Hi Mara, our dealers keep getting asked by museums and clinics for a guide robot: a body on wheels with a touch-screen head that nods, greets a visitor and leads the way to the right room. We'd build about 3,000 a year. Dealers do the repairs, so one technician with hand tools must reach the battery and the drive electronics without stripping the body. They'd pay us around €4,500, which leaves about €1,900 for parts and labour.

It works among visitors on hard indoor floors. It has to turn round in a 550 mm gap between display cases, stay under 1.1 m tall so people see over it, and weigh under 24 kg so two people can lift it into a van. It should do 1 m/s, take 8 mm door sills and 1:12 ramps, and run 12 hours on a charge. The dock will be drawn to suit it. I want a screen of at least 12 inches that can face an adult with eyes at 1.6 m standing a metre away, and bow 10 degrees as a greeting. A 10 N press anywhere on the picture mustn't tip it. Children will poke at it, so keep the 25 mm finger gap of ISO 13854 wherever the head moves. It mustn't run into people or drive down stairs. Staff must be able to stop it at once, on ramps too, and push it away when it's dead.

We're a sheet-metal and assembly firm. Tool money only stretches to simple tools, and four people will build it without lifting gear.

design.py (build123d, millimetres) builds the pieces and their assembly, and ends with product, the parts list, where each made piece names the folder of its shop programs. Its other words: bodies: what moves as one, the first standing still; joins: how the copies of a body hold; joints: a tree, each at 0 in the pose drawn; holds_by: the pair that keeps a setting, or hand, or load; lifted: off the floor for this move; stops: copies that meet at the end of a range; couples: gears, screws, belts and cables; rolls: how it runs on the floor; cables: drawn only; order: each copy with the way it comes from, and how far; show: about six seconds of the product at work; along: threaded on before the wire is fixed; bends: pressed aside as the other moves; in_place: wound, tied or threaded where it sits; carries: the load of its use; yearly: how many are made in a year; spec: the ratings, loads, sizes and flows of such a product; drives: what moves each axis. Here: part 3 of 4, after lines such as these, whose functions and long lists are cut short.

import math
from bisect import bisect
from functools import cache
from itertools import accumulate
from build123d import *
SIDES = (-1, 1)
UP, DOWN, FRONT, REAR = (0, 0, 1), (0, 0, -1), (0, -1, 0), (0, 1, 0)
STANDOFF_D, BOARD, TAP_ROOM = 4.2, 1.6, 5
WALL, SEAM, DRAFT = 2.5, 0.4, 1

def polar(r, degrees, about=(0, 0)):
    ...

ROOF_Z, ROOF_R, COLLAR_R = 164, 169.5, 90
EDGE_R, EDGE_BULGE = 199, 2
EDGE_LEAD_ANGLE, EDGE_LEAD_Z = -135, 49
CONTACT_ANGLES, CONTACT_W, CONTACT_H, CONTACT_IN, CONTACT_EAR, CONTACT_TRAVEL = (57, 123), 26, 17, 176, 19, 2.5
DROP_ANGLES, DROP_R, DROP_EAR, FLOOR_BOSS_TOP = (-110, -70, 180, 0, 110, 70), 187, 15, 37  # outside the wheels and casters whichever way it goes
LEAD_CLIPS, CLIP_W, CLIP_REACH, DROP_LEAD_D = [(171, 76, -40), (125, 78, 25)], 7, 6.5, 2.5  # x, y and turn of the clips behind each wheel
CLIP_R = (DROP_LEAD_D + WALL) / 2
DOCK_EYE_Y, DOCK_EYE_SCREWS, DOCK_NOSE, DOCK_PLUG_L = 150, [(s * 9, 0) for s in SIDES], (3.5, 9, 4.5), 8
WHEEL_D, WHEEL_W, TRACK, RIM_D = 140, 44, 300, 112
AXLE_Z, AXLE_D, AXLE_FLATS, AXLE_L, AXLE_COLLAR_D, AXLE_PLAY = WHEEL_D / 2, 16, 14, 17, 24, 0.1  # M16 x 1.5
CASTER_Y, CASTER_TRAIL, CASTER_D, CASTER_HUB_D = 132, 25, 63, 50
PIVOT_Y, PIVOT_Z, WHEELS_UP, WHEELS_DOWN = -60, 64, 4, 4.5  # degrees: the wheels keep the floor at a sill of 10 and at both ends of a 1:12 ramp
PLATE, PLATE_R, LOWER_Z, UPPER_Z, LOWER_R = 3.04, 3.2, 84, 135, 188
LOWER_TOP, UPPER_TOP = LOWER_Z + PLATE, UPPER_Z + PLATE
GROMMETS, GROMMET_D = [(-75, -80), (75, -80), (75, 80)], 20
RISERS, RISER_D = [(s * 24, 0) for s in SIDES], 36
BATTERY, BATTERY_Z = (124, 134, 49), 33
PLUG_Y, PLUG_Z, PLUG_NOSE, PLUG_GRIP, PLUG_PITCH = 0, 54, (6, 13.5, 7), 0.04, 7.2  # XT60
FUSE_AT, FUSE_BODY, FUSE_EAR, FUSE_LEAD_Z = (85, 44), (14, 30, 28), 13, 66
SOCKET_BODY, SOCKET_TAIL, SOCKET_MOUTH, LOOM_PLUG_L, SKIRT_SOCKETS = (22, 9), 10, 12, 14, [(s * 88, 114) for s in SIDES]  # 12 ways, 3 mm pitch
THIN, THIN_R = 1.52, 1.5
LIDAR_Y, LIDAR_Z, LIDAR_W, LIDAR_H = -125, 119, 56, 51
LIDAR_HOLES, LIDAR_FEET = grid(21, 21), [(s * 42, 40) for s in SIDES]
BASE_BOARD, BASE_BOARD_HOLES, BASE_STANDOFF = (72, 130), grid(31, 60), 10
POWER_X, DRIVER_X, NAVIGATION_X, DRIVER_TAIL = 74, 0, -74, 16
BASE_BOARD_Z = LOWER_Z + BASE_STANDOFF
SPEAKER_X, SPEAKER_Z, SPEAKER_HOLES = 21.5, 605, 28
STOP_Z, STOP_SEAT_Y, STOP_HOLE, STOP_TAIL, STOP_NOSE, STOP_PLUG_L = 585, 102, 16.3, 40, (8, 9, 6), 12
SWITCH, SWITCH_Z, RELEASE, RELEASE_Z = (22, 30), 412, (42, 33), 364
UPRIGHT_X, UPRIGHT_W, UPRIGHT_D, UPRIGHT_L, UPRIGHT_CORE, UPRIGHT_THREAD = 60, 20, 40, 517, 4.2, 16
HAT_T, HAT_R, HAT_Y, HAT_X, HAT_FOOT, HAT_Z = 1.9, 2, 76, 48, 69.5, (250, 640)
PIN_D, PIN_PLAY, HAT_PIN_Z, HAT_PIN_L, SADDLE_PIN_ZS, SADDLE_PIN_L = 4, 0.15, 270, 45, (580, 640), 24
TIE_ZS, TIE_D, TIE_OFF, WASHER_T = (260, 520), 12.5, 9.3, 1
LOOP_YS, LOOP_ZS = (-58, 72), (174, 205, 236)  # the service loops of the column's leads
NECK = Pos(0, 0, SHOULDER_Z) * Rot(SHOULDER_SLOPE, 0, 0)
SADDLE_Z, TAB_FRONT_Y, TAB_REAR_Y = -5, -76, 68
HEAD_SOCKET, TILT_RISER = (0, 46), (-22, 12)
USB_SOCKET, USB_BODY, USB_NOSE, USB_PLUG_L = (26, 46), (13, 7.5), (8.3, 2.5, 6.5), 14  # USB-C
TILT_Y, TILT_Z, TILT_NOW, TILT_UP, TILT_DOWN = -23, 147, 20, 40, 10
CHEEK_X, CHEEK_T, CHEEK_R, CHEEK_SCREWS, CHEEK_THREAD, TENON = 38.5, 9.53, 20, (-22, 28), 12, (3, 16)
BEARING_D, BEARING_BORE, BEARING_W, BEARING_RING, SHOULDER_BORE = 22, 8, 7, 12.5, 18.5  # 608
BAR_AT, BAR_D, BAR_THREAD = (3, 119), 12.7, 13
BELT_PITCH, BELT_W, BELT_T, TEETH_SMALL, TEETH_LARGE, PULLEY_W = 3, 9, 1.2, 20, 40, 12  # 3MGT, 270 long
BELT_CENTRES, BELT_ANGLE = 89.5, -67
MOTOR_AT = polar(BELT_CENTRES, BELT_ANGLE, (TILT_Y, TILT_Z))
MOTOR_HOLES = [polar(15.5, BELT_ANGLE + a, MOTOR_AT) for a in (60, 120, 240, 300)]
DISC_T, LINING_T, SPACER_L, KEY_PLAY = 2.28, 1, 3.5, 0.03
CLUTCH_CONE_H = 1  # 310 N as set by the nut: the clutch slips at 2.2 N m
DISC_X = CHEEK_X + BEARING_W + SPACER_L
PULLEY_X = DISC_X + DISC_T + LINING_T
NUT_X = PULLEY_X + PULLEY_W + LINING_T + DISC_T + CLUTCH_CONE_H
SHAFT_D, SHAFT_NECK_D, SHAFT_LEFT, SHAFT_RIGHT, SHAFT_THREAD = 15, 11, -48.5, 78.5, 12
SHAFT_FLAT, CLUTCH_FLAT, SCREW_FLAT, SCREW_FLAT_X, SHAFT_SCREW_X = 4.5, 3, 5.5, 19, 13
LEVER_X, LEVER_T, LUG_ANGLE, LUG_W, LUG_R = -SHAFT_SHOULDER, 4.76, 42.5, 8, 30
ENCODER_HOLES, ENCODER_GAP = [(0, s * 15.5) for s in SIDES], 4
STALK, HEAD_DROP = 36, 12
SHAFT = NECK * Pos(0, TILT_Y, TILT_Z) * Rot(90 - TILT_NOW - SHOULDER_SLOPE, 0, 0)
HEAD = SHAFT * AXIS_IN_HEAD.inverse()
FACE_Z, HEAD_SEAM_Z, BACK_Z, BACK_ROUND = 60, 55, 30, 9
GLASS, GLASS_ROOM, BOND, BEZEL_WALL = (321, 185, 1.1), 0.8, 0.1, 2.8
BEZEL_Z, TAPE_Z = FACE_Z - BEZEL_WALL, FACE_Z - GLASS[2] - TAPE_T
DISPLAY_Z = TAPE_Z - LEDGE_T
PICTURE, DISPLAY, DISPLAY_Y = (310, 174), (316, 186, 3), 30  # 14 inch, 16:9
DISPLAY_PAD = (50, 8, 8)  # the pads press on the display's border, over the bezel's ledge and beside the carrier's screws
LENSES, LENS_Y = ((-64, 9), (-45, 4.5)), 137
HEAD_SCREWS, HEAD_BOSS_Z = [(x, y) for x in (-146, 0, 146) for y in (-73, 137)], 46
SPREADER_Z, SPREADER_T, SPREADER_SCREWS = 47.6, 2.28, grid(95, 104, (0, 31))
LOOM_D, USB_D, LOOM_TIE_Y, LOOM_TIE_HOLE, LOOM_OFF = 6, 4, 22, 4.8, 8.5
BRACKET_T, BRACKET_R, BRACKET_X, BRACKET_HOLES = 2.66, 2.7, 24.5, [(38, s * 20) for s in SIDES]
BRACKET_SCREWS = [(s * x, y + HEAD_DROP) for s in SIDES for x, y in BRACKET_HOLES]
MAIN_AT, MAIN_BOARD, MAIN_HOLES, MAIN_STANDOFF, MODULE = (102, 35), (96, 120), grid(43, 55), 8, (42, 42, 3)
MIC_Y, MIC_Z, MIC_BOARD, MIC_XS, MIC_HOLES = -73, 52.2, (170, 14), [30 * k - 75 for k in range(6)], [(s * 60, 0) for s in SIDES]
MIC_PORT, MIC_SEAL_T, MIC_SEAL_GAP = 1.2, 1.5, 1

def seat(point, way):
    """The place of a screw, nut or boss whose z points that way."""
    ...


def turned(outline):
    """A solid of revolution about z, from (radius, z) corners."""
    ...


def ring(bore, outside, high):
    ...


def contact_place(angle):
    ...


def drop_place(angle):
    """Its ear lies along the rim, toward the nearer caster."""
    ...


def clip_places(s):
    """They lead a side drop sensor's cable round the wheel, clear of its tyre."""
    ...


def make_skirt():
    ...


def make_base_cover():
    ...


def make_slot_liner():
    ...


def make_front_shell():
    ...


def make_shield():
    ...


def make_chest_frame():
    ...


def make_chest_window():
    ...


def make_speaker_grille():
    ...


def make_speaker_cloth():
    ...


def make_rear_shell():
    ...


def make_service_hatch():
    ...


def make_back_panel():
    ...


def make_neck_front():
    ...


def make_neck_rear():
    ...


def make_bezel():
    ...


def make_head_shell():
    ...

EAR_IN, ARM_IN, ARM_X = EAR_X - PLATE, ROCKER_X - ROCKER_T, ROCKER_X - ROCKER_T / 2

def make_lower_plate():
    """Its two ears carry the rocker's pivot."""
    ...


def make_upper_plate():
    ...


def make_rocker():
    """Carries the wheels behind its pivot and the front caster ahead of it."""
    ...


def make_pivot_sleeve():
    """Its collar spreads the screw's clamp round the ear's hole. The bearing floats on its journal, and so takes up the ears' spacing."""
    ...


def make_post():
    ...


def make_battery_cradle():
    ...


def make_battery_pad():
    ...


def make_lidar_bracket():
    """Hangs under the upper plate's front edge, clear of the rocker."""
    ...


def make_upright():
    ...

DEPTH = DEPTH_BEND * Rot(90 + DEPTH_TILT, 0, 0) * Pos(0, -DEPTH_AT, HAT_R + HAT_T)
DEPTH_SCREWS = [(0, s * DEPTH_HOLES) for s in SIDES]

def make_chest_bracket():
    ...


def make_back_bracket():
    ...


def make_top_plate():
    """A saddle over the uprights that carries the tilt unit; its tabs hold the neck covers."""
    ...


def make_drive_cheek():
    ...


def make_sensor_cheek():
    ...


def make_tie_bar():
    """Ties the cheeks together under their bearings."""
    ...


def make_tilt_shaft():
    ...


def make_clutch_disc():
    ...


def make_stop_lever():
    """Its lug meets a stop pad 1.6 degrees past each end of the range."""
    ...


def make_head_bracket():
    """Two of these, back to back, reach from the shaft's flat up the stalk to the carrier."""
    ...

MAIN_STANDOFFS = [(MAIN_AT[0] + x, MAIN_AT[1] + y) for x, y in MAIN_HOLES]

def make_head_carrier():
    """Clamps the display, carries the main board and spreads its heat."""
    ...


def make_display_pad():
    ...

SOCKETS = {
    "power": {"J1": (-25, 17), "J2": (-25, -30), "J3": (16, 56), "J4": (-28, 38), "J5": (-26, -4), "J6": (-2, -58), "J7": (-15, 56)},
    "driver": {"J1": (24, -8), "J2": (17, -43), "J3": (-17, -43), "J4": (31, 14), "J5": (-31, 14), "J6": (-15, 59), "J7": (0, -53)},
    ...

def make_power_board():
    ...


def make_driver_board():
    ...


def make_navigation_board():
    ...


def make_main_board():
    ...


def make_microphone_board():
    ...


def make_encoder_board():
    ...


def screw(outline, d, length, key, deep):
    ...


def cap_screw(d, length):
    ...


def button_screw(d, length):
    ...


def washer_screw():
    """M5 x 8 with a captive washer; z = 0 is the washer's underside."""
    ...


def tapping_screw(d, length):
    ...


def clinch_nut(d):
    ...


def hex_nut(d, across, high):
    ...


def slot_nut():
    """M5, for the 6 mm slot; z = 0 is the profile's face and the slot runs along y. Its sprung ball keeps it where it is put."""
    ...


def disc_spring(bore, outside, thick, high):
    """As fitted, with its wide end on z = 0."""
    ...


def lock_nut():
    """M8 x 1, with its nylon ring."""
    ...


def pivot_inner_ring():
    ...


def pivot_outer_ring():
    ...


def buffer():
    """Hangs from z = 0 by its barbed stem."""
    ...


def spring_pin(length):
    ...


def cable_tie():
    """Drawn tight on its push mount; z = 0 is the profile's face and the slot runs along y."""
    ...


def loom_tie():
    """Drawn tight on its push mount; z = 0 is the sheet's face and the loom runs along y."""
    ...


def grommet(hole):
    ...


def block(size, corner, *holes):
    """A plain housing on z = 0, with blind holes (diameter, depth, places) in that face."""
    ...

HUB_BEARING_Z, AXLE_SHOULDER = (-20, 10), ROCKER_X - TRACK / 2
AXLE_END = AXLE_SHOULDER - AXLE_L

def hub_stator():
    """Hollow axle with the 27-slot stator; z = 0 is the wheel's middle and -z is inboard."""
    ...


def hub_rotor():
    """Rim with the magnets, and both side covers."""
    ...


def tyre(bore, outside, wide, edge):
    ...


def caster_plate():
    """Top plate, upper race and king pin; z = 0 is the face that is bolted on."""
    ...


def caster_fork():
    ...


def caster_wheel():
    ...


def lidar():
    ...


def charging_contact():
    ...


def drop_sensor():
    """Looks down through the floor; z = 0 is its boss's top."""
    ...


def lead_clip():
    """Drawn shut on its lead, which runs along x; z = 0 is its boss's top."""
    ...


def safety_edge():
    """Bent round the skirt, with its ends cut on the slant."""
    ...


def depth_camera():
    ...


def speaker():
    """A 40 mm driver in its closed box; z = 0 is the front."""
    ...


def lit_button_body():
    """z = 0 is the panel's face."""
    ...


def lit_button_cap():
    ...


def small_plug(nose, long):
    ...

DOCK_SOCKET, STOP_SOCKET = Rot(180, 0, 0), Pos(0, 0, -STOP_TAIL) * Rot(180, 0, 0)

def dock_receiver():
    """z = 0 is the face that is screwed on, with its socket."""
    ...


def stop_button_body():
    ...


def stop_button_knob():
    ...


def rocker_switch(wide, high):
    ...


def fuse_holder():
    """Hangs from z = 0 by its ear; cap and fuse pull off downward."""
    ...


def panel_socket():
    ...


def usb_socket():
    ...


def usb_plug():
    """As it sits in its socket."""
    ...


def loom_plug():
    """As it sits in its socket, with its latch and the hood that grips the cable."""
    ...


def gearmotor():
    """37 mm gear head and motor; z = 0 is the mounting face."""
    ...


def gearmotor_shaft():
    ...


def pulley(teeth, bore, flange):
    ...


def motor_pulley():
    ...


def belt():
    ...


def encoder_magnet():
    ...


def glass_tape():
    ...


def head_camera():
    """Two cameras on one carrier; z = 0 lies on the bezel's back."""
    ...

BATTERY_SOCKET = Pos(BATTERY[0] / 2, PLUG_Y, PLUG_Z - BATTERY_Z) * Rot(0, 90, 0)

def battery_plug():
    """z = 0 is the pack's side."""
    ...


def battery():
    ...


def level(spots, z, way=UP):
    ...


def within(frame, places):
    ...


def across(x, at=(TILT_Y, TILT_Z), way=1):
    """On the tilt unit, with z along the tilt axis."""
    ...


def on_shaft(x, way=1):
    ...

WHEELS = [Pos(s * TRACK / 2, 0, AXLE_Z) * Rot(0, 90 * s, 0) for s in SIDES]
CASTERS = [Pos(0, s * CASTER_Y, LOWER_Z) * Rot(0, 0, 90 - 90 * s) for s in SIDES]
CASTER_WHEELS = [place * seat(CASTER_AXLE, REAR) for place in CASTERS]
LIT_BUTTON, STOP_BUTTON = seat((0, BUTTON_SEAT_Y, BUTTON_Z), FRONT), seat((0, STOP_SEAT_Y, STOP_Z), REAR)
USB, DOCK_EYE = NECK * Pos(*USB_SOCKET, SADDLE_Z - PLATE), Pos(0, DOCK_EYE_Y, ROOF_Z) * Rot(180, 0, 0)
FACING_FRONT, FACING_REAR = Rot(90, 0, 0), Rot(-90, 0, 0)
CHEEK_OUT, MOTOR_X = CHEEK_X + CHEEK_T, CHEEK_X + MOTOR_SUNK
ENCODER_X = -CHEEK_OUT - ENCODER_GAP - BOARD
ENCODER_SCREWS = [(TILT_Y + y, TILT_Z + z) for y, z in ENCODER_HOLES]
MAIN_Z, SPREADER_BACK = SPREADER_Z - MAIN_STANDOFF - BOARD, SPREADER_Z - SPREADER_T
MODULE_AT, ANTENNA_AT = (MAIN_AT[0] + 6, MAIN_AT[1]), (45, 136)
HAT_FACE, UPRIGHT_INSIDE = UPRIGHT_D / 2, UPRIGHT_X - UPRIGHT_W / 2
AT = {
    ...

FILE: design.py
    "Clutch disc": [on_shaft(DISC_X), on_shaft(PULLEY_X + PULLEY_W + LINING_T)],
    "Clutch lining": [on_shaft(DISC_X + DISC_T), on_shaft(PULLEY_X + PULLEY_W)],
    "Encoder spacer": [across(-CHEEK_OUT, at, -1) for at in ENCODER_SCREWS],
    "Encoder screw": [across(ENCODER_X, at, -1) for at in ENCODER_SCREWS],
    "Head bracket": [SHAFT * Rot(0, 0, 90 - 90 * s) for s in SIDES],
    "Shaft nut": within(SHAFT, level([(s * SHAFT_SCREW_X, 0) for s in SIDES], SHAFT_FLAT + BRACKET_T)),
    "Shaft screw": within(SHAFT, level([(s * SHAFT_SCREW_X, 0) for s in SIDES], -SCREW_FLAT, DOWN)),
    "Carrier nut": within(HEAD, level(BRACKET_SCREWS, SPREADER_Z)),
    "Bracket screw": within(HEAD, level(BRACKET_SCREWS, SPREADER_BACK - BRACKET_T, DOWN)),
    "Head standoff": within(HEAD, level(MAIN_STANDOFFS, SPREADER_Z, DOWN)),
    "Main board screw": within(HEAD, level(MAIN_STANDOFFS, MAIN_Z, DOWN)),
    "Display pad": [HEAD * Pos(x, DISPLAY_Y + s * (DISPLAY[1] - DISPLAY_PAD[1]) / 2, SPREADER_Z) for x, y in SPREADER_SCREWS[::2] for s in SIDES],
    "Carrier screw": within(HEAD, level(SPREADER_SCREWS, SPREADER_BACK, DOWN)),
    "Microphone seal": within(HEAD, level([(x, MIC_Y) for x in MIC_XS], MIC_Z + MIC_SEAL_GAP, DOWN)),
    "Microphone screw": within(HEAD, level([(x, MIC_Y + y) for x, y in MIC_HOLES], MIC_Z - BOARD, DOWN)),
    "Head screw": within(HEAD, level(HEAD_SCREWS, HEAD_BOSS_Z - 2, DOWN)),
}


def copies(name, shape):
    return [shape.moved(place) for place in AT[name]]


def placed(places, shape):
    return [shape.moved(place) for place in places]


if __name__ == "__main__":
    assembly = Compound(children=[
        Pos(0, 0, LOWER_Z) * make_lower_plate(),  # Lower plate-1
        Pos(0, 0, UPPER_Z) * make_upper_plate(),  # Upper plate-1
        *copies("Post", make_post()),  # Post
        *copies("Post foot screw", button_screw(6, 12)),  # Post foot screw
        *copies("Post head screw", button_screw(6, 12)),  # Post head screw
        *copies("Chassis nut", clinch_nut(4)),  # Chassis nut
        *copies("Grommet", grommet(GROMMET_D)),  # Grommet
        *copies("Riser grommet", grommet(RISER_D)),  # Riser grommet
        *placed(WHEELS, hub_stator()),  # Hub stator
        *placed(WHEELS, hub_rotor()),  # Hub rotor
        *placed(WHEELS, tyre(RIM_D, WHEEL_D, WHEEL_W - 2, 7)),  # Hub tyre
        *copies("Hub bearing", ring(17, 35, 10)),  # Hub bearing
        *copies("Axle nut", hex_nut(AXLE_D, 24, 8)),  # Axle nut
        make_rocker(),  # Rocker-1
        *copies("Pivot outer ring", pivot_outer_ring()),  # Pivot outer ring
        *copies("Pivot inner ring", pivot_inner_ring()),  # Pivot inner ring
        *copies("Pivot sleeve", make_pivot_sleeve()),  # Pivot sleeve
        *copies("Pivot screw", cap_screw(6, 20)),  # Pivot screw
        *copies("Pivot nut", clinch_nut(6)),  # Pivot nut
        *copies("Buffer", buffer()),  # Buffer
        *placed(CASTERS, caster_plate()),  # Caster plate
        *placed(CASTERS, caster_fork()),  # Caster fork
        *placed(CASTER_WHEELS, caster_wheel()),  # Caster wheel
        *copies("Caster nut", clinch_nut(5)),  # Caster nut
        *copies("Front caster screw", button_screw(5, 8)),  # Front caster screw
        *copies("Rear caster screw", button_screw(5, 8)),  # Rear caster screw
        Pos(0, 0, BATTERY_Z) * make_battery_cradle(),  # Battery cradle-1
        Pos(0, 0, BATTERY_Z) * battery(),  # Battery-1
        Pos(0, 0, BATTERY_Z) * BATTERY_SOCKET * battery_plug(),  # Battery plug-1
        Pos(0, 0, BATTERY_Z + BATTERY[2]) * make_battery_pad(),  # Battery pad-1
        *copies("Cradle screw", button_screw(4, 8)),  # Cradle screw
        Pos(*FUSE_AT, LOWER_Z) * fuse_holder(),  # Fuse holder-1
        *copies("Fuse screw", button_screw(4, 8)),  # Fuse screw
        *copies("Panel socket", panel_socket()),  # Panel socket
        *copies("Loom plug", loom_plug()),  # Loom plug
        Pos(0, LIDAR_Y, LIDAR_Z - THIN) * make_lidar_bracket(),  # Lidar bracket-1
        Pos(0, LIDAR_Y, LIDAR_Z) * lidar(),  # Lidar-1
        *copies("Lidar screw", button_screw(3, 6)),  # Lidar screw
        *copies("Lidar nut", clinch_nut(4)),  # Lidar nut
        *copies("Lidar bracket screw", button_screw(4, 8)),  # Lidar bracket screw
        Pos(POWER_X, 0, BASE_BOARD_Z) * make_power_board(),  # Power board-1
        Pos(DRIVER_X, 0, BASE_BOARD_Z) * make_driver_board(),  # Driver board-1
        Pos(NAVIGATION_X, 0, BASE_BOARD_Z) * make_navigation_board(),  # Navigation board-1
        *copies("Base standoff", ring(3, STANDOFF_D, BASE_STANDOFF)),  # Base standoff
        *copies("Base board screw", button_screw(3, 6)),  # Base board screw
        make_skirt(),  # Skirt-1
        safety_edge(),  # Safety edge-1
        *copies("Skirt screw", button_screw(4, 8)),  # Skirt screw
        *copies("Charging contact", charging_contact()),  # Charging contact
        *copies("Contact pad", block((10, 18, 9), 2)),  # Contact pad
        *copies("Drop sensor", drop_sensor()),  # Drop sensor
        *copies("Floor screw", tapping_screw(2.9, 9.5)),  # Floor screw
        *copies("Lead clip", lead_clip()),  # Lead clip
        *copies("Clip screw", tapping_screw(2.9, 9.5)),  # Clip screw
        make_base_cover(),  # Base cover-1
        make_slot_liner(),  # Slot liner-1
        *copies("Deck nut", clinch_nut(4)),  # Deck nut
        *copies("Deck screw", button_screw(4, 20)),  # Deck screw
        DOCK_EYE * dock_receiver(),  # Dock receiver-1
        DOCK_EYE * DOCK_SOCKET * small_plug(DOCK_NOSE, DOCK_PLUG_L),  # Receiver plug-1
        *copies("Receiver screw", button_screw(3, 8)),  # Receiver screw
        *copies("Upright", make_upright()),  # Upright
        *copies("Upright screw", button_screw(5, 16)),  # Upright screw
        *copies("Bracket pin", spring_pin(HAT_PIN_L)),  # Bracket pin
        *copies("Saddle pin", spring_pin(SADDLE_PIN_L)),  # Saddle pin
        *copies("Slot nut", slot_nut()),  # Slot nut
        *copies("Cable tie", cable_tie()),  # Cable tie
        make_chest_bracket(),  # Chest bracket-1
        *copies("Chest bracket screw", washer_screw()),  # Chest bracket screw
        DEPTH * depth_camera(),  # Depth camera-1
        *copies("Camera screw", button_screw(3, 8)),  # Camera screw
        *copies("Speaker", speaker()),  # Speaker
        *copies("Speaker screw", button_screw(3, 8)),  # Speaker screw
        make_back_bracket(),  # Back bracket-1
        *copies("Back bracket screw", washer_screw()),  # Back bracket screw
        *copies("Back nut", clinch_nut(4)),  # Back nut
        Pos(0, HAT_Y, SWITCH_Z) * FACING_REAR * rocker_switch(*SWITCH),  # Main switch-1
        Pos(0, HAT_Y, RELEASE_Z) * FACING_REAR * rocker_switch(*RELEASE),  # Release switch-1
        make_front_shell(),  # Front shell-1
        *copies("Front shell screw", tapping_screw(3.5, 13)),  # Front shell screw
        make_shield(),  # Shield-1
        make_chest_frame(),  # Chest frame-1
        *copies("Shield screw", tapping_screw(3.5, 13)),  # Shield screw
        make_chest_window(),  # Chest window-1
        make_speaker_grille(),  # Speaker grille-1
        make_speaker_cloth(),  # Speaker cloth-1
        LIT_BUTTON * lit_button_body(),  # Lit button body-1
        LIT_BUTTON * lit_button_cap(),  # Lit button cap-1
        LIT_BUTTON * Pos(0, 0, -WALL - 4) * hex_nut(30, 34, 4),  # Lit button nut-1
        make_rear_shell(),  # Rear shell-1
        make_service_hatch(),  # Service hatch-1
        make_back_panel(),  # Back panel-1
        *copies("Back screw", button_screw(4, 8)),  # Back screw
        STOP_BUTTON * stop_button_body(),  # Stop button body-1
        STOP_BUTTON * stop_button_knob(),  # Stop button knob-1
        STOP_BUTTON * Pos(0, 0, -WALL - 3) * hex_nut(16, 19, 3),  # Stop button nut-1
        STOP_BUTTON * STOP_SOCKET * small_plug(STOP_NOSE, STOP_PLUG_L),  # Stop button plug-1
        NECK * make_top_plate(),  # Top plate-1
        *copies("Top plate screw", button_screw(5, 8)),  # Top plate screw
        USB * usb_socket(),  # USB socket-1
        USB * usb_plug(),  # USB plug-1
        across(CHEEK_X, (0, 0)) * make_drive_cheek(),  # Drive cheek-1
        across(-CHEEK_OUT, (0, 0)) * make_sensor_cheek(),  # Sensor cheek-1
        *copies("Cheek screw", button_screw(5, 12)),  # Cheek screw
        across(-CHEEK_X, BAR_AT) * make_tie_bar(),  # Tie bar-1
        *copies("Tie bar screw", button_screw(5, 20)),  # Tie bar screw
        *copies("Bearing outer ring", ring(BEARING_RING + 0.2, BEARING_D, BEARING_W)),  # Bearing outer ring
        *copies("Bearing inner ring", ring(BEARING_BORE, BEARING_RING, BEARING_W)),  # Bearing inner ring
        SHAFT * make_tilt_shaft(),  # Tilt shaft-1
        on_shaft(LEVER_X) * make_stop_lever(),  # Stop lever-1
        *copies("Stop pin", turned([(0, 0), (1.6, 0), (2, 0.4), (2, 15.6), (1.6, 16), (0, 16)])),  # Stop pin
        *copies("Stop pad", ring(3.8, 8, 6)),  # Stop pad
        on_shaft(CHEEK_X + BEARING_W) * ring(8.1, 11.5, SPACER_L),  # Clutch spacer-1
        *copies("Clutch disc", make_clutch_disc()),  # Clutch disc
        *copies("Clutch lining", ring(16, 30, LINING_T)),  # Clutch lining
        on_shaft(PULLEY_X) * pulley(TEETH_LARGE, 8.06, 2.2),  # Tilt pulley-1

        on_shaft(NUT_X - CLUTCH_CONE_H) * disc_spring(8.2, 20, 0.6, CLUTCH_CONE_H),  # Clutch spring-1
        on_shaft(NUT_X) * lock_nut(),  # Clutch nut-1
        across(MOTOR_X, MOTOR_AT) * gearmotor(),  # Tilt motor-1
        across(MOTOR_X, MOTOR_AT) * gearmotor_shaft(),  # Motor shaft-1
        *copies("Motor screw", button_screw(3, 8)),  # Motor screw
        across(PULLEY_X, MOTOR_AT) * motor_pulley(),  # Motor pulley-1
        across(PULLEY_X + PULLEY_W + 3.3, MOTOR_AT) * seat((0, 7.5, 0), REAR) * screw([(0, 0)], 3, 5, 1.5, 1.5),  # Pulley screw-1
        across(PULLEY_X + (PULLEY_W - BELT_W) / 2) * Rot(0, 0, BELT_ANGLE) * belt(),  # Belt-1
        on_shaft(SHAFT_LEFT) * encoder_magnet(),  # Encoder magnet-1
        across(ENCODER_X) * make_encoder_board(),  # Encoder board-1
        *copies("Encoder spacer", ring(3.2, 5.5, ENCODER_GAP)),  # Encoder spacer
        *copies("Encoder screw", button_screw(3, 12)),  # Encoder screw
        NECK * make_neck_front(),  # Neck front-1
        NECK * make_neck_rear(),  # Neck rear-1
        *copies("Neck front screw", tapping_screw(3.5, 13)),  # Neck front screw
        *copies("Neck tie screw", tapping_screw(3.5, 9.5)),  # Neck tie screw
        *copies("Neck nut", clinch_nut(4)),  # Neck nut
        *copies("Neck rear screw", button_screw(4, 8)),  # Neck rear screw
        *copies("Head bracket", make_head_bracket()),  # Head bracket
        *copies("Shaft nut", clinch_nut(4)),  # Shaft nut
        *copies("Shaft screw", cap_screw(4, 16)),  # Shaft screw
        HEAD * Pos(0, 0, SPREADER_BACK) * make_head_carrier(),  # Head carrier-1
        *copies("Carrier nut", clinch_nut(4)),  # Carrier nut
        *copies("Bracket screw", button_screw(4, 8)),  # Bracket screw
        *copies("Carrier screw", tapping_screw(2.9, 9.5)),  # Carrier screw
        HEAD * Pos(0, LOOM_TIE_Y, SPREADER_BACK) * Rot(180, 0, 0) * loom_tie(),  # Loom tie-1
        HEAD * make_bezel(),  # Bezel-1
        HEAD * Pos(0, 0, TAPE_Z) * glass_tape(),  # Glass tape-1
        HEAD * Pos(0, DISPLAY_Y, FACE_Z - GLASS[2]) * block(GLASS, 1.5),  # Cover glass-1
        HEAD * Pos(0, DISPLAY_Y, DISPLAY_Z - DISPLAY[2]) * block(DISPLAY, 1),  # Display-1
        *copies("Display pad", make_display_pad()),  # Display pad
        HEAD * Pos(0, LENS_Y, BEZEL_Z) * head_camera(),  # Head camera-1
        HEAD * Pos(*MAIN_AT, MAIN_Z) * make_main_board(),  # Main board-1
        HEAD * Pos(*MODULE_AT, MAIN_Z + BOARD) * block(MODULE, 1),  # Processor module-1
        HEAD * Pos(*MODULE_AT, MAIN_Z + BOARD + MODULE[2]) * block((36, 36, 3.5), 1),  # Thermal pad-1
        *copies("Head standoff", ring(3, STANDOFF_D, MAIN_STANDOFF)),  # Head standoff
        *copies("Main board screw", button_screw(3, 6)),  # Main board screw
        HEAD * make_head_shell(),  # Head shell-1
        HEAD * Pos(0, MIC_Y, MIC_Z) * Rot(180, 0, 0) * make_microphone_board(),  # Microphone board-1
        *copies("Microphone seal", ring(MIC_PORT, 4.2, MIC_SEAL_T)),  # Microphone seal
        *copies("Microphone screw", tapping_screw(2.2, 6.5)),  # Microphone screw
        HEAD * Pos(*ANTENNA_AT, BEZEL_Z) * Rot(180, 0, 0) * block((50, 14, 0.8), 1),  # Antenna-1
        *copies("Head screw", tapping_screw(2.9, 9.5)),  # Head screw
    ])


# ---------------------------------------------------------------- the product


def every(*names):
    """The copies of these pieces."""
    return [f"{name}-{k + 1}" for name in names for k in range(len(AT.get(name, [name])))]


def xyz(vector):
    return [round(v, 4) for v in vector]


def point(frame, *at):
    return xyz((frame * Pos(*at)).position)


def way(frame, direction=UP):
    return xyz((frame * Pos(*direction)).position - frame.position)


def put(what, direction=None, travel=60):
    step = {"put": what if isinstance(what, list) else [what]}
    return {**step, "from": list(direction), "travel": travel} if direction else step


def drive_in(name, travel=40, which=slice(None)):
    """Copies that go in along their own axis."""
    return put(every(name)[which], way(AT[name][which][0]), travel)


def group(name, *steps):
    return {"group": name, "steps": list(steps)}


def made(name, material, finish, **more):
    return {name: {"folder": name.lower().replace(" ", "_"), "material": material, "finish": finish, **more}}


def bought(name, what, finish, material, grams, **more):
    return {name: {"bought": what, "finish": finish, "material": material, "grams": grams, **more}}


def standard(what, *names):
    return {name: {"bought": what} for name in names}


def thread(d, pitch, start, end, male=False):
    return {"male": male, "d": d, "pitch": pitch, "from": list(start), "to": list(end)}


def inserts(spots, deep=7):
    return [thread(3, 0.5, (x, y, 0), (x, y, deep)) for x, y in spots]


def joined(name, other, how):
    return [[copy, other, how] for copy in every(name)]


def paired(name, other, how):
    return [[a, b, how] for a, b in zip(every(name), every(other))]


def lead(d, colour, *stops):
    """A cable. Each stop is (point, direction) on the frame, or (body, point, direction)."""
    through = [[stop[0] if len(stop) == 3 else "frame", xyz(stop[-2]), xyz(Vector(stop[-1]).normalized())] for stop in stops]
    return {"d": d, "finish": f"{colour} rubber", "through": through}


def in_neck(at, direction):
    return point(NECK, *at), way(NECK, direction)


def in_head(at, direction):
    return "head", point(HEAD, *at), way(HEAD, direction)


def in_stalk(at, direction):
    return "head", point(SHAFT, *at), way(SHAFT, direction)


def base_plug(name, socket, direction=DOWN):
    x, y = SOCKETS[name][socket]
    return (x + {"power": POWER_X, "driver": DRIVER_X, "navigation": NAVIGATION_X}[name], y, BASE_BOARD_Z + BOARD + 6), direction


def main_plug(socket, direction, off=2):
    """The main board's sockets are on its back, toward the head shell."""
    x, y = SOCKETS["main"][socket]
    return in_head((MAIN_AT[0] + x, MAIN_AT[1] + y, MAIN_Z - off), direction)


def to_head_socket(x):
    """Into a socket in the top plate, from below."""
    return [in_neck((x, HEAD_SOCKET[1], SADDLE_Z - PLATE - SOCKET_TAIL - below), UP) for below in (14, 0)]


def into_head(plug_x, plug_l, x):
    """From a plug in the top plate, behind motor and tie bar, and round the shaft and up the stalk to the tie on the carrier. The free stretch bows to take up the nod."""
    return (in_neck((plug_x, HEAD_SOCKET[1], SADDLE_Z - PLATE + SOCKET_MOUTH + plug_l), UP), in_neck((x, 46, 70), (0, -0.2, 1)), in_neck((x, 11, 127), (0, -1, 0.7)),
            in_stalk((x, -14.5, -3), (0, -0.3, 1)), in_stalk((x, -15.5, STALK + 14), UP), in_head((x, LOOM_TIE_Y - 3, LOOM_Z), REAR), in_head((x, LOOM_TIE_Y + 5, LOOM_Z), REAR))


def to_main_board(socket):
    """Past the head bracket and over a rib of the shell."""
    y = MAIN_AT[1] + SOCKETS["main"][socket][1]
    return in_head((15, y - 1, 39.5), (1, 0.3, 0)), in_head((33, y, 39), (1, 0, -0.15)), in_head((50, y, MAIN_Z - 2), RIGHT), main_plug(socket, RIGHT)


def wheel_leads(s, phases, signals):
    x, out = s * (TRACK / 2 + AXLE_END), (-s, 0, 0)
    return [lead(d, "black", ("rocker", (x + s * 4, 0, AXLE_Z + up), out), ("rocker", (x - s * 3, 0, AXLE_Z + up), out), ((s * 75, -19, AXLE_Z + up), FRONT), ((s * 75, -60 + up, AXLE_Z + up - 2), FRONT), ((s * 74, -80 + up, 89), UP),
                 ((s * 74, -80 + up, 104), UP), ((s * 56, -73 + up, 122), (-s, 0.5, 0)), ((s * 35, SOCKETS["driver"][socket][1] - back, 123), (-s * lean, 1, 0)), base_plug("driver", socket))
            for d, up, back, lean, socket in ((4.5, 1.6, 13, 1.3, phases), (3, -2.3, 19, 0.25, signals))]


def to_skirt_plug(s, x):
    """The last of a loop that lies in the skirt, long enough for the skirt's rear to be held 70 lower while it is plugged."""
    plug_x, y = SKIRT_SOCKETS[s > 0]
    return ((plug_x + s * x, y - 22, 40), REAR), ((plug_x + s * x, y, LOWER_TOP - SOCKET_MOUTH - LOOM_PLUG_L), UP)


def from_skirt_socket(s, x):
    socket_x, y = SKIRT_SOCKETS[s > 0]
    return (socket_x + s * x, y, LOWER_TOP + SOCKET_TAIL), UP


def skirt_leads(s, contact, front, side, rear, colour):
    """One side's charging contact and its three drop sensors."""
    contact, (front, side, rear) = contact_place(contact), [(point(drop_place(angle), 0, 0, 9.5), UP) for angle in (front, side, rear)]
    clips = [(point(place, end * s * CLIP_W / 2, CLIP_REACH, CLIP_R), way(place, (-s, 0, 0))) for place in clip_places(s) for end in (1, -1)]
    return [lead(3, colour, (point(contact, 0, 0, 11), way(contact, LEFT)), ((s * 72, 105, 35), FRONT), ((s * 70, 40, 34), FRONT), ((s * 81, 28, 34), (s, 0, 0)), ((s * 91, 42, 34), REAR), *to_skirt_plug(s, -7)),
            lead(2.5, "grey", rear, ((s * 65, 165, 56), FRONT), ((s * 67, 120, 38), FRONT), ((s * 67, 36, 38), FRONT), ((s * 81, 22, 38), (s, 0, 0)), ((s * 95, 38, 37), REAR), *to_skirt_plug(s, -3)),
            lead(2.5, "grey", front, ((s * 65, -165, 56), REAR), ((s * 80, -120, 36), (s * 0.4, 1, 0)), ((s * 100, -40, 34), REAR), ((s * 100, 40, 34), REAR), *to_skirt_plug(s, 1)),
            lead(DROP_LEAD_D, "grey", side, ((s * DROP_R, 11, 56), REAR), ((s * DROP_R, 55, 44), (0, 1, -0.3)), *clips, ((s * 110, 62, 40), FRONT), ((s * 101, 52, 40), (-s, 0, 0)),
                 ((s * 92, 62, 40), REAR), *to_skirt_plug(s, 4))]


def tied(side, place, count=len(TIE_ZS)):
    """Up an upright, in one of five places in the bundle that its ties hold."""
    x, y = polar(3.7, 72 * place)
    return [((side * (UPRIGHT_INSIDE - TIE_OFF + x), UPRIGHT_D / 4 + y, z), UP) for z in TIE_ZS[:count]]


def service_loop(x):
    """An S in the column's flare, which lets the chassis out by 180."""
    (front, rear), (low, middle, high) = LOOP_YS, LOOP_ZS
    r = (middle - low) / 2
    return (((x, 32, low), REAR), ((x, rear - r, low), REAR), ((x, rear, low + r), UP), ((x, rear - r, middle), FRONT), ((x, front + r, middle), FRONT),
            ((x, front, middle + r), UP), ((x, front + r, high), REAR))


def from_battery(pole):
    """From a terminal of the pack out through its plug."""
    return [((BATTERY[0] / 2 + out, PLUG_Y + pole * PLUG_PITCH / 2, PLUG_Z), RIGHT) for out in (-PLUG_NOSE[2], 9)]


def from_board(name, socket, x, y):
    """From a plug on a base board up through the nearer grommet of the upper plate."""
    (px, py, pz), _ = base_plug(name, socket)
    lean = Vector(x - px, y - py, 0)
    return ((px, py, pz), lean.normalized() * 0.35 + Vector(UP)), ((x, y, UPPER_Z + 1), lean.normalized() * 0.45 + Vector(UP))


WHITE, BLACK, STEEL, ALLOY = "#f1f1ec plastic", "#17181a plastic", "steel DC01", "aluminium 5052-H32"
HUB = "5.5 inch brushless hub motor 24 V 70 W, 2 N m at 2.9 A, 5 N m at 7.2 A, 0.9 ohm, with 6003-2RS bearings, Hall sensors and encoder"
CASTER = "swivel plate castor 63 mm, 84 high, 40 kg"
GEARMOTOR = "DC gear motor 37 mm, 24 V 8 W, 100:1, 2.5 N m, 6 mm D shaft in ball bearings"
LIT = "illuminated push button 30 mm, 5 V, momentary, with its nut"
STOP = "emergency stop button 16 mm, latching, 2 NC, 30 V 3 A"
PIVOT = "spherical plain bearing GE 10 C, 10 x 19 x 9, lined with PTFE"
CONTACT = "sprung charging contact block 30 V 10 A"
RIGHT, LEFT = (1, 0, 0), (-1, 0, 0)
MIC_PLUG, LOOM_Z = SOCKETS["microphone"]["J1"], SPREADER_BACK - LOOM_OFF
LOOM, USB_LEAD = into_head(HEAD_SOCKET[0], LOOM_PLUG_L, -USB_D / 2), into_head(USB_SOCKET[0], USB_PLUG_L, LOOM_D / 2)
FUSE_OUT = (FUSE_AT[0], FUSE_AT[1] + FUSE_BODY[1] / 2, FUSE_LEAD_Z)
SWING_IN, WALK = 80, 800
CASTER_TURN = round(360 * WALK / (math.pi * CASTER_D))
TILT_AXIS, SCREEN, BEHIND = point(SHAFT), way(HEAD), way(HEAD, DOWN)
HEAD_COPIES = every(
    "Tilt shaft", "Bearing inner ring", "Stop lever", "Clutch spacer", "Clutch disc", "Clutch lining", "Tilt pulley", "Clutch spring", "Clutch nut", "Encoder magnet", "Head bracket",
    "Shaft nut", "Shaft screw", "Head carrier", "Carrier nut", "Bracket screw", "Carrier screw", "Loom tie", "Bezel", "Glass tape", "Cover glass", "Display", "Display pad", "Head camera", "Main board", "Processor module",
    "Thermal pad", "Head standoff", "Main board screw", "Head shell", "Microphone board", "Microphone seal", "Microphone screw", "Antenna", "Head screw")

product = {
    "name": "Guide robot with touch-screen head",
    "yearly": 3000,
    "pieces": {
        **made("Skirt", "ABS", "#2c2d2e plastic"),
        **made("Base cover", "ABS", WHITE),
        **made("Slot liner", "ABS", BLACK),
        **made("Front shell", "ABS", WHITE),
        **made("Rear shell", "ABS", WHITE),
        **made("Service hatch", "ABS", WHITE),
        **made("Shield", "PC-ABS", "#232526 plastic"),
        **made("Chest frame", "PC-ABS", BLACK),
        **made("Chest window", "PC", "#07080a plastic"),  # black to the eye, clear to infrared
        **made("Speaker grille", "ABS", BLACK),
        **made("Speaker cloth", "fabric", "#232526 fabric"),
        **made("Back panel", "PC-ABS", BLACK),
        **made("Neck front", "ABS", WHITE),
        **made("Neck rear", "ABS", WHITE),
        **made("Bezel", "PC-ABS", BLACK),
        **made("Head shell", "PC-ABS", "#a9aaa6 plastic"),
        **made("Lower plate", STEEL, "zinc steel"),
        **made("Upper plate", STEEL, "zinc steel"),
        **made("Battery cradle", STEEL, "zinc steel"),
        **made("Lidar bracket", STEEL, "zinc steel"),
        **made("Rocker", "mild steel S235", "zinc steel"),
        **made("Pivot sleeve", "free-cutting steel 11SMnPb30", "blackened steel"),
        **made("Head bracket", STEEL, "zinc steel"),
        **made("Clutch disc", "stainless steel 304", "stainless steel"),
        **made("Stop lever", "structural steel S355", "zinc steel"),
        **made("Chest bracket", ALLOY, "aluminium"),
        **made("Back bracket", ALLOY, "aluminium"),
        **made("Top plate", ALLOY, "aluminium"),
        **made("Head carrier", ALLOY, "aluminium"),
        **made("Drive cheek", "aluminium 6061-T6", "aluminium"),
        **made("Sensor cheek", "aluminium 6061-T6", "aluminium"),
        **made("Post", "aluminium 6061-T6", "aluminium"),
        **made("Tie bar", "aluminium 6061-T6", "aluminium"),
        **made("Upright", "aluminium 6063-T6", "aluminium"),
        **made("Tilt shaft", "stainless steel 303", "stainless steel", threads=[thread(8, 1, (SHAFT_RIGHT, 0, 0), (SHAFT_RIGHT - SHAFT_THREAD, 0, 0), True)]),
        **made("Battery pad", "foam", "black foam"),
        **made("Display pad", "foam", "black foam"),
        **{name: piece for title in ("Power", "Driver", "Navigation", "Main", "Microphone", "Encoder") for name, piece in made(f"{title} board", "FR4", "green plastic").items()},
        **bought("Hub stator", HUB, "steel", "steel", 1080, threads=[thread(AXLE_D, 1.5, (0, 0, AXLE_END), (0, 0, AXLE_SHOULDER - 2), True)]),
        **bought("Hub rotor", HUB, "black paint", "aluminium", 760),
        **bought("Hub tyre", HUB, "black rubber", "rubber", 270),
        **bought("Hub bearing", HUB, "steel", "steel", 39),
        **bought("Caster plate", CASTER, "zinc steel", "steel", 95),
        **bought("Caster fork", CASTER, "zinc steel", "steel", 105),
        **bought("Caster wheel", CASTER, "#77797a plastic", "PA6", 70),
        **bought("Pivot outer ring", PIVOT, "steel", "bearing steel 100Cr6", 6),
        **bought("Pivot inner ring", PIVOT, "steel", "bearing steel 100Cr6", 6),
        **bought("Buffer", "push-in rubber buffer 12 x 8 for a 5 mm hole, 60 Shore A", "black rubber", "rubber", 1.2),
        **bought("Grommet", "rubber grommet for a 20 mm hole", "black rubber", "rubber", 2),
        **bought("Riser grommet", "rubber grommet for a 36 mm hole", "black rubber", "rubber", 4),
        **bought("Battery", "lithium-ion battery pack 25.2 V 12 Ah with protection board and thermistor", "#2456a8 plastic", "PVC", 1900),
        **bought("Battery plug", "XT60 plug", "#e8c21a plastic", "PA6", 4),
        **bought("Cable tie", "cable tie on a push mount for slot 6", "black plastic", "PA6", 1),
        **bought("Loom tie", "cable tie on a push mount for a 4.8 mm hole", "black plastic", "PA6", 0.6),
        **bought("Panel socket", "snap-in panel socket, 12 ways, 3 mm pitch, 5 A", "black plastic", "PA6", 5),
        **bought("Loom plug", "keyed latching plug with cable clamp, 12 ways, 3 mm pitch, 5 A", "black plastic", "PA6", 5),
        **bought("USB socket", "snap-in USB-C panel socket on a screened lead", "black plastic", "PA6", 4),
        **bought("USB plug", "moulded USB-C plug on a screened lead", "black plastic", "PVC", 3),
        **bought("Receiver plug", "keyed plug, 4 ways, 2 mm pitch", "white plastic", "PA6", 0.5),
        **bought("Stop button plug", "keyed harness plug for a 16 mm button, 4 ways, 3 A", "black plastic", "PA6", 2),
        **bought("Safety edge", "self-adhesive pressure-sensitive safety edge 21 x 8, 470 long, with 8k2 end resistor", "#2c2d2e rubber", "rubber EPDM", 55),
        **bought("Lidar", "2D time-of-flight lidar 5 V 2 W", "black plastic", "PC", 105, threads=inserts(LIDAR_HOLES)),
        **bought("Charging contact", CONTACT, "black plastic", "PA6", 16),
        **bought("Contact pad", CONTACT, "brass", "brass", 5),
        **bought("Drop sensor", "infrared distance sensor 5 V", "black plastic", "ABS", 4),
        **bought("Lead clip", "nylon P-clip for a 2.5 mm cable, 3.3 mm hole", "black plastic", "PA6", 0.3),
        **bought("Dock receiver", "infrared docking sensor 5 V, with beacon receiver and range finder", "black plastic", "PC", 5, threads=inserts(DOCK_EYE_SCREWS)),
        **bought("Slot nut", "T-slot nut M5 for slot 6, with spring ball", "zinc steel", "steel", 3.6, threads=[thread(5, 0.8, (0, 0, -0.5), (0, 0, -4.9))]),
        **{name: piece for side in ("Chest", "Back") for name, piece in bought(f"{side} bracket screw", "button head screw M5 x 8 with captive washer", "zinc steel", "steel", 2.6, threads=[thread(5, 0.8, (0, 0, WASHER_T - 8), (0, 0, 0), True)]).items()},
        **bought("Bracket pin", "spring pin ISO 8752 4 x 45", "blackened steel", "spring steel", 2.7),
        **bought("Saddle pin", "spring pin ISO 8752 4 x 24", "blackened steel", "spring steel", 1.4),
        **bought("Depth camera", "infrared depth camera module, 80 x 60 degrees, USB, 5 V 2 W", "dark grey paint", "aluminium", 55, threads=inserts(DEPTH_SCREWS)),
        **bought("Speaker", "boxed loudspeaker 40 mm, 4 ohm 5 W", "black plastic", "ABS", 130, threads=inserts([(0, s * SPEAKER_HOLES) for s in SIDES])),
        **bought("Main switch", "snap-in rocker switch 22 x 30, 30 V 20 A", "black plastic", "PA6", 14),
        **bought("Release switch", "snap-in rocker switch 42 x 33, 4 changeover poles, 30 V 15 A", "#c8201a plastic", "PA6", 32),
        **bought("Fuse holder", "screw-down in-line fuse holder with cap and 20 A 32 V blade fuse", "black plastic", "PA6", 14),
        **bought("Lit button body", LIT, "#1d2b36 plastic", "PC", 28, threads=[thread(30, 1.5, (0, 0, 0), (0, 0, -16), True)]),
        **bought("Lit button cap", LIT, "#9fd0f0 plastic", "PC", 3),
        **bought("Lit button nut", "panel nut M30x1.5", "black plastic", "PA6", 2, threads=[thread(30, 1.5, (0, 0, 0), (0, 0, 4))]),
        **bought("Stop button body", STOP, "#e8c21a plastic", "PA6", 16, threads=[thread(16, 1, (0, 0, 0), (0, 0, -14), True)]),
        **bought("Stop button knob", STOP, "#c8201a plastic", "PC", 7),
        **bought("Stop button nut", "panel nut M16x1", "black plastic", "PA6", 1, threads=[thread(16, 1, (0, 0, 0), (0, 0, 3))]),
        **bought("Tilt motor", GEARMOTOR, "steel", "steel", 205, threads=inserts([(y - MOTOR_AT[0], z - MOTOR_AT[1]) for y, z in MOTOR_HOLES], -6)),
        **bought("Motor shaft", GEARMOTOR, "steel", "steel", 9),
        **bought("Motor pulley", "timing pulley 3MGT, 20 teeth, 6 mm bore", "aluminium", "aluminium", 10, threads=[thread(3, 0.5, (0, 3, PULLEY_W + 3.3), (0, 7.5, PULLEY_W + 3.3))]),
        **bought("Tilt pulley", "timing pulley 3MGT, 40 teeth, 8 mm plain bore", "aluminium", "aluminium", 34),
        **bought("Belt", "timing belt 270-3MGT-9", "black rubber", "rubber", 6),
        **bought("Clutch lining", "friction washer 16 x 30 x 1", "#6b4a2b plastic", "phenolic laminate", 1),
        **bought("Clutch spring", "disc spring 20 x 8.2 x 0.6, 1.3 high free", "blackened steel", "spring steel", 1.2),
        **bought("Clutch spacer", "spacer ring 8.1 x 11.5 x 3.5", "steel", "steel", 1.4),
        **bought("Stop pin", "hardened dowel pin ISO 8734 4 x 16", "steel", "bearing steel 100Cr6", 1.6),
        **bought("Stop pad", "polyurethane rubber sleeve 8 x 6 for a 4 mm pin", "black rubber", "TPU", 0.3),
        **bought("Microphone seal", "self-adhesive foam washer 1.2 x 4.2 x 1.5", "black foam", "foam", 0.01),
        **bought("Encoder magnet", "disc magnet 6 x 2.5, N35, magnetised across its diameter", "steel", "steel", 0.5),
        **bought("Encoder spacer", "nylon spacer M3 x 4", "white plastic", "PA6", 0.1),
        **bought("Cover glass", "strengthened cover glass 1.1 mm with capacitive touch sensor, and its USB controller on the tail", "#4a505b plastic", "glass", 165),
        **bought("Glass tape", "double-sided acrylic foam tape 5 x 1", "black foam", "foam", 4),
        **bought("Display", "14 inch LCD panel 1920 x 1080, eDP, 12 V 5 W", "#4d5563 plastic", "glass", 290),
        **bought("Head camera", "dual camera module, USB, 5 V", "#41474f plastic", "PC", 6),
        **bought("Processor module", "8-core processor module with Wi-Fi, 3.8 V 4 W", "steel", "FR4", 14),
        **bought("Thermal pad", "thermal pad 36 x 36 x 3.5", "#8fb4d9 rubber", "silicone", 12),
        **bought("Antenna", "adhesive Wi-Fi antenna with coaxial lead", "black plastic", "FR4", 2),
        **standard("BEARING 608", "Bearing outer ring", "Bearing inner ring"),
        **standard("ISO10511 M8x1", "Clutch nut"),
        # The axle nuts, and screws into metal other than those of the covers, carry a patch of thread locker
        **standard("ISO4026 M3x5", "Pulley screw"),
        **standard("ISO4035 M16x1.5", "Axle nut"),
        **standard("ISO4762 M6x20", "Pivot screw"),
        **standard("ISO4762 M4x16", "Shaft screw"),
        **standard("ISO7380 M6x12", "Post foot screw", "Post head screw"),
        **standard("ISO7380 M5x20", "Tie bar screw"),
        **standard("ISO7380 M5x16", "Upright screw"),
        **standard("ISO7380 M5x12", "Cheek screw"),
        **standard("ISO7380 M5x8", "Front caster screw", "Rear caster screw", "Top plate screw"),
        **standard("ISO7380 M4x20", "Deck screw"),
        **standard("ISO7380 M4x8", "Cradle screw", "Fuse screw", "Lidar bracket screw", "Skirt screw", "Back screw", "Neck rear screw", "Bracket screw"),
        **standard("ISO7380 M3x12", "Encoder screw"),
        **standard("ISO7380 M3x8", "Motor screw", "Receiver screw", "Camera screw", "Speaker screw"),
        **standard("ISO7380 M3x6", "Lidar screw", "Base board screw", "Main board screw"),
        **standard("TAPPING 3.5x13", "Front shell screw", "Shield screw", "Neck front screw"),
        **standard("TAPPING 3.5x9.5", "Neck tie screw"),
        **standard("TAPPING 2.9x9.5", "Floor screw", "Clip screw", "Head screw", "Carrier screw"),
        **standard("TAPPING 2.2x6.5", "Microphone screw"),
        **standard("CLINCH M6", "Pivot nut"),
        **standard("CLINCH M5", "Caster nut"),
        **standard("CLINCH M4", "Chassis nut", "Lidar nut", "Deck nut", "Back nut", "Neck nut", "Shaft nut", "Carrier nut"),
        **standard("STANDOFF M3x10", "Base standoff"),
        **standard("STANDOFF M3x8", "Head standoff"),
    },
    "bodies": {
        "frame": ["Lower plate-1"],
        "left wheel": ["Hub rotor-2", "Hub tyre-2"],  # the robot's own left, toward +x
        "right wheel": ["Hub rotor-1", "Hub tyre-1"],
        "front fork": ["Caster fork-1"],
        "front roller": ["Caster wheel-1"],
        "rocker": ["Caster plate-1", "Hub stator-1", "Hub stator-2", *every("Rocker", "Pivot outer ring", "Hub bearing", "Axle nut", "Front caster screw")],
        "rear fork": ["Caster fork-2"],
        "rear roller": ["Caster wheel-2"],
        "head": HEAD_COPIES,
        "motor shaft": every("Motor shaft", "Motor pulley", "Pulley screw"),
        "lit button": ["Lit button cap-1"],
        "stop knob": ["Stop button knob-1"],
        **{f"contact {k}": [f"Contact pad-{k}"] for k in (1, 2)},
    },
    "joins": [
        *[join for name in ("Pivot nut", "Caster nut", "Chassis nut", "Base standoff") for join in joined(name, "Lower plate-1", "press")],
        *[[copy, "Lower plate-1", "snap"] for copy in every("Grommet")[:-1]],
        *[[copy, "Lower plate-1", "snap"] for copy in every("Panel socket")[:-1]],
        *joined("Buffer", "Lower plate-1", "snap"),
        *joined("Riser grommet", "Upper plate-1", "snap"),
        *[[every(name)[-1], "Top plate-1", "snap"] for name in ("Grommet", "Panel socket", "USB socket")],
        *paired("Loom plug", "Panel socket", "snap"),
        ["Loom tie-1", "Head carrier-1", "snap"],
        *[[copy, f"Upright-{k // len(TIE_ZS) + 1}", "snap"] for k, copy in enumerate(every("Cable tie"))],
        *[join for name in ("Deck nut", "Lidar nut") for join in joined(name, "Upper plate-1", "press")],
        *joined("Pivot outer ring", "Rocker-1", "press"),
        *paired("Bracket pin", "Upright", "press"),
        *[[copy, f"Upright-{k // len(SADDLE_PIN_ZS) + 1}", "press"] for k, copy in enumerate(every("Saddle pin"))],
        ["Safety edge-1", "Skirt-1", "glue"],
        *joined("Back nut", "Back bracket-1", "press"),
        *joined("Neck nut", "Top plate-1", "press"),
        *paired("Shaft nut", "Head bracket", "press"),
        *joined("Carrier nut", "Head carrier-1", "press"),
        *joined("Head standoff", "Head carrier-1", "press"),
        *joined("Display pad", "Head carrier-1", "glue"),
        *joined("Stop pin", "Sensor cheek-1", "press"),
        *paired("Stop pad", "Stop pin", "press"),
        *joined("Bearing inner ring", "Tilt shaft-1", "press"),
        ["Bearing outer ring-1", "Sensor cheek-1", "press"],
        ["Bearing outer ring-2", "Drive cheek-1", "press"],
        ["Stop lever-1", "Tilt shaft-1", "glue"],  # retaining compound keeps it on its shoulder; the flats carry the torque
        ["Encoder magnet-1", "Tilt shaft-1", "glue"],
        *paired("Clutch lining", "Clutch disc", "glue"),
        ["Battery pad-1", "Battery-1", "glue"],
        # The sprung contacts of these plugs grip, and they pull out by hand
        ["Battery plug-1", "Battery-1", "press"],
        ["Receiver plug-1", "Dock receiver-1", "press"],
        ["Stop button plug-1", "Stop button body-1", "press"],
        ["USB plug-1", "USB socket-1", "press"],
        *[[copy, "Back bracket-1", "snap"] for copy in every("Main switch", "Release switch")],
        ["Chest window-1", "Chest frame-1", "glue"],
        ["Speaker grille-1", "Chest frame-1", "glue"],
        ["Speaker cloth-1", "Speaker grille-1", "glue"],
        ["Glass tape-1", "Bezel-1", "glue"],
        ["Cover glass-1", "Glass tape-1", "glue"],
        ["Head camera-1", "Bezel-1", "glue"],
        ["Antenna-1", "Bezel-1", "glue"],
        *joined("Microphone seal", "Bezel-1", "glue"),
        ["Processor module-1", "Main board-1", "solder"],
        ["Thermal pad-1", "Processor module-1", "glue"],
    ],
    "joints": [
        {"name": "rocker", "type": "hinge", "on": "frame", "moves": "rocker", "at": [ARM_X, PIVOT_Y, PIVOT_Z], "axis": RIGHT, "range": [-WHEELS_DOWN, WHEELS_UP], "lifted": True, "holds_by": "load"},
        {"name": "left wheel", "type": "hinge", "on": "rocker", "moves": "left wheel", "at": point(WHEELS[1]), "axis": RIGHT},
        {"name": "right wheel", "type": "hinge", "on": "rocker", "moves": "right wheel", "at": point(WHEELS[0]), "axis": RIGHT},
        {"name": "tilt", "type": "hinge", "on": "frame", "moves": "head", "at": TILT_AXIS, "axis": RIGHT, "range": [TILT_NOW - TILT_UP, TILT_NOW + TILT_DOWN]},
        {"name": "tilt motor", "type": "hinge", "on": "frame", "moves": "motor shaft", "at": point(across(MOTOR_X, MOTOR_AT)), "axis": RIGHT},
        {"name": "front swivel", "type": "hinge", "on": "rocker", "moves": "front fork", "at": point(CASTERS[0]), "axis": UP},
        {"name": "front caster", "type": "hinge", "on": "front fork", "moves": "front roller", "at": point(CASTER_WHEELS[0]), "axis": way(CASTER_WHEELS[0])},
        {"name": "rear swivel", "type": "hinge", "on": "frame", "moves": "rear fork", "at": point(CASTERS[1]), "axis": UP},
        {"name": "rear caster", "type": "hinge", "on": "rear fork", "moves": "rear roller", "at": point(CASTER_WHEELS[1]), "axis": way(CASTER_WHEELS[1])},
        {"name": "lit button", "type": "slide", "on": "frame", "moves": "lit button", "at": point(LIT_BUTTON), "axis": REAR, "range": [0, 1.5]},
        {"name": "stop button", "type": "slide", "on": "frame", "moves": "stop knob", "at": point(STOP_BUTTON), "axis": FRONT, "range": [0, 4]},
        *[{"name": f"contact {k}", "type": "slide", "on": "frame", "moves": f"contact {k}", "at": point(place), "axis": way(place, DOWN), "range": [0, CONTACT_TRAVEL]} for k, place in enumerate(AT["Contact pad"], 1)],
    ],
    # The tilt's range is the controller's; the stop lever meets its pads only beyond it
    "stops": [{"joint": "rocker", "at": at, "between": ["Rocker-1", "Lower plate-1"]} for at in (-WHEELS_DOWN, WHEELS_UP)],
    "bends": [[copy, "Rocker-1"] for copy in every("Buffer")],
    "couples": [{"follows": "tilt motor", "drive": "tilt", "between": ["Motor pulley-1", "Tilt pulley-1"], "belt": "Belt-1"}],
    "drives": [
        {"joint": "left wheel", "by": ["Hub stator-2", "Hub rotor-2"], "rated": 2, "peak": 5, "speed": 982},
        {"joint": "right wheel", "by": ["Hub stator-1", "Hub rotor-1"], "rated": 2, "peak": 5, "speed": 982},
        # 2:1 after the gear motor, whose current limit keeps it under the clutch's slip. A hand under the chin stalls it, and the tilt sensor's lag turns it back
        {"joint": "tilt", "by": ["Tilt motor-1", "Motor shaft-1"], "rated": 1.6, "peak": 2.1, "speed": 60},
    ],
    "rolls": {"along": FRONT, "wheels": [["left wheel", "Hub tyre-2"], ["right wheel", "Hub tyre-1"]]},
    "carries": [{"on": ["Cover glass-1"], "newtons": 10, "way": BEHIND}],
    # Supply rails
    #   Battery, 25.2 V (21 to 29.4), 16.5 A peak: through the 20 A fuse beside its plug and the main switch to power J1.
    #   Charging, 3 A: from the contacts through power J3, a resettable fuse and a diode to power J7 and the pack's side of the main switch, so it charges switched off and stays off.
    #   RUN, 25.2 V, 0.5 A resettable fuse: through the stop button's first contact (power J4). It holds power K1 and both brake relays in, and precharges the motor rail through 15 ohm.
    #   Motor rail, 25.2 V, 15 A peak: power K1 and K2 in series, power J2 to driver J1. K2 hangs on the button's second contact, and closes once the rail is charged.
    #   Navigation board: battery, 1.1 A, and motor rail, 0.75 A, each behind a resettable fuse, with RUN and the dock's signal (power J6, navigation J1). Battery and RUN go on to the driver's logic (navigation J2, driver J6).
    #   12 V, 2 A: power U1, to the head (power J5, main J1). There, main U1 gives 3.8 V for the processor and main U2 5 V for cameras and sound.
    #   5 V, 3 A: navigation U2 for the lidar and the small sensors; driver U2 for the Hall sensors. Each board makes its own 3.3 V.
    #   Ground: tied to the chassis by the power board's screws, and to the chest bracket by a green lead.
    #   One CAN bus joins driver J6, navigation J2 and J4, and main J2.
    #   No two sockets of a base board, nor two of the head's loom, take the same plug, but for the two wheels', which are wired alike.
    #   The head's 12-way plug carries 9 cores: 12 V 2, CAN 3, speakers 4. The depth camera's USB has a screened lead and plug of its own.
    # Loads and inputs
    #   Hub motors, 7.2 A peak each: three half bridges each, driver J2 and J3; their Hall sensors and encoders, driver J4 and J5.
    #   Brake: without RUN (stop button, safety edge, main switch, fuse or flat pack) driver K1 and K2 drop and short the windings. That stops it on a level floor; on a 1:12 ramp it creeps at 0.07 m/s, so it is never parked there.
    #   The release switch in the service hatch (driver J7) opens both shorts, so that a dead robot can be pushed. The driver senses it, and won't drive until it is set back.
    #   Tilt motor, 0.4 A peak: bridge on the navigation board, J5, fed from the motor rail, so that the stop button cuts it too; tilt sensor, navigation J6.
    #   Lidar, navigation J3; lit button, J7; drop sensors, three a side, J8 and J9; dock receiver with its range finder, J10.
    #   Safety edge, power J3: its two cores come up with the charging lead. A monitor of its 8k2 resistor holds power K3 and K4 in, whose contacts stand in series with the stop button's two, so a touch or a broken lead acts as the button does.
    #   The depth camera sees stairs and low things from 0.3 m before the skirt, table tops from 0.35 m, and the robot's whole height from 0.7 m. With the lidar it slows the robot before anything is met;
    #   the drop sensors guard turning, docking and the last approach, under 0.3 m/s. A touch on the safety edge stops it as the stop button does. The robot backs on to its dock alone, at 0.1 m/s, by the range finder.
    #   Depth camera, main J3; speakers, main J4; display, main J5; cameras, main J6; microphones, main J7; antenna, main J8; touch, main J9.
    "cables": [
        *wheel_leads(1, "J2", "J4"),
        *wheel_leads(-1, "J3", "J5"),
        lead(3.5, "red", *from_battery(1), ((FUSE_AT[0], FUSE_AT[1] - FUSE_BODY[1] / 2, FUSE_LEAD_Z), REAR)),
        lead(3.5, "red", (FUSE_OUT, REAR), ((77, 76.5, 84), UP), ((77, 76.5, 104), UP), ((61, 62, 124), (-1, -1, 0)), ((34, 24, 122), (-0.5, -1, 0.1)), ((22, 8, 140), UP),
             *service_loop(27), *tied(1, 2, 1), ((6, 22, 385), UP), ((-4, HAT_Y - 22, SWITCH_Z - 6), REAR)),
        lead(3, "red", (Vector(FUSE_OUT) - (3, 0, 3), REAR), ((71.5, 81, 84), UP), ((71.5, 81, 104), UP), ((65, 69, 117), (-0.6, -1, 0)), base_plug("power", "J7")),
        lead(3.5, "red", *from_board("power", "J1", 30, 5), *service_loop(37), *tied(1, 4, 1), ((16, 24, 390), UP), ((4, HAT_Y - 22, SWITCH_Z + 6), REAR)),
        lead(3.5, "black", *from_battery(-1), ((92, 20, 51), REAR), ((92, 58, 51), (-0.15, 1, 0.1)), ((77.5, 83, 84), UP), ((77.5, 83, 106), UP), ((74, 62, 128), (-0.3, -1, 0)), ((61, 32, 122), (-0.5, -1, -0.4)), base_plug("power", "J1")),
        lead(4.5, "red", base_plug("power", "J2", UP), ((36.5, -19, 118), (-1, 0.88, 0)), base_plug("driver", "J1")),
        lead(4, "black", base_plug("power", "J6", UP), ((52, -62, 129), LEFT), ((-44, -62, 129), LEFT), base_plug("navigation", "J1")),
        lead(4, "black", base_plug("navigation", "J2", UP), ((-51, 58, 117), RIGHT), ((-29, 58, 117), RIGHT), base_plug("driver", "J6")),
        *skirt_leads(1, CONTACT_ANGLES[0], *DROP_ANGLES[1::2], "red"),
        *skirt_leads(-1, CONTACT_ANGLES[1], *DROP_ANGLES[::2], "black"),
        lead(2.5, "grey", ((*polar(EDGE_R, EDGE_LEAD_ANGLE), EDGE_LEAD_Z), (1, 1, 0)), ((-116, -108, 40), (0.4, 1, -0.2)), ((-104, -40, 34), REAR), ((-104, 40, 34), REAR), *to_skirt_plug(-1, 7)),
        lead(3, "red", from_skirt_socket(1, -3), ((85, 100, 116), FRONT), ((85, 72, 117), FRONT), base_plug("power", "J3")),
        lead(3, "black", from_skirt_socket(-1, -6), ((-64, 106, 116), (1, -0.4, 0)), ((-30, 100, 117), RIGHT), ((50, 100, 122), RIGHT), ((83, 80, 126), (0.4, -1, 0)), base_plug("power", "J3")),
        lead(4, "grey", from_skirt_socket(-1, 0), ((-84, 98, 118), (0.1, -1, 0)), ((-85, 74, 120), (-0.4, -1, 0)), base_plug("navigation", "J8")),
        lead(4, "grey", from_skirt_socket(1, 3), ((72, 108, 128), (-1, -0.3, 0.1)), ((-20, 84, 129), (-1, -0.4, 0)), ((-86, 38, 123), (-1, -0.6, -0.15)), base_plug("navigation", "J9")),
        # The lidar's lead, like those of the column, has a loop that lets the chassis out
        lead(3, "black", ((-LIDAR_W / 2, LIDAR_Y, LIDAR_Z + 7), LEFT), ((-118, LIDAR_Y, 122), LEFT), ((-129, LIDAR_Y + 11, 120), REAR), ((-118, LIDAR_Y + 22, 118), RIGHT), ((-72, LIDAR_Y + 22, 114), RIGHT),
             ((-59, -88, 112), REAR), ((-76, -66, 119), (-1, 0.7, 0)), base_plug("navigation", "J3")),
        lead(2.5, "grey", *from_board("navigation", "J10", -24, 10), ((-16, -16, 176), FRONT), ((-14, -76, 176), FRONT), ((-14, -90, 190), UP), ((-14, -76, 204), REAR), ((-10, 60, 204), REAR),
             ((0, DOCK_EYE_Y - 24, 184), (0, 1, -0.2)), ((0, DOCK_EYE_Y - 9, 181), REAR), ((0, DOCK_EYE_Y, ROOF_Z + DOCK_PLUG_L), DOWN)),
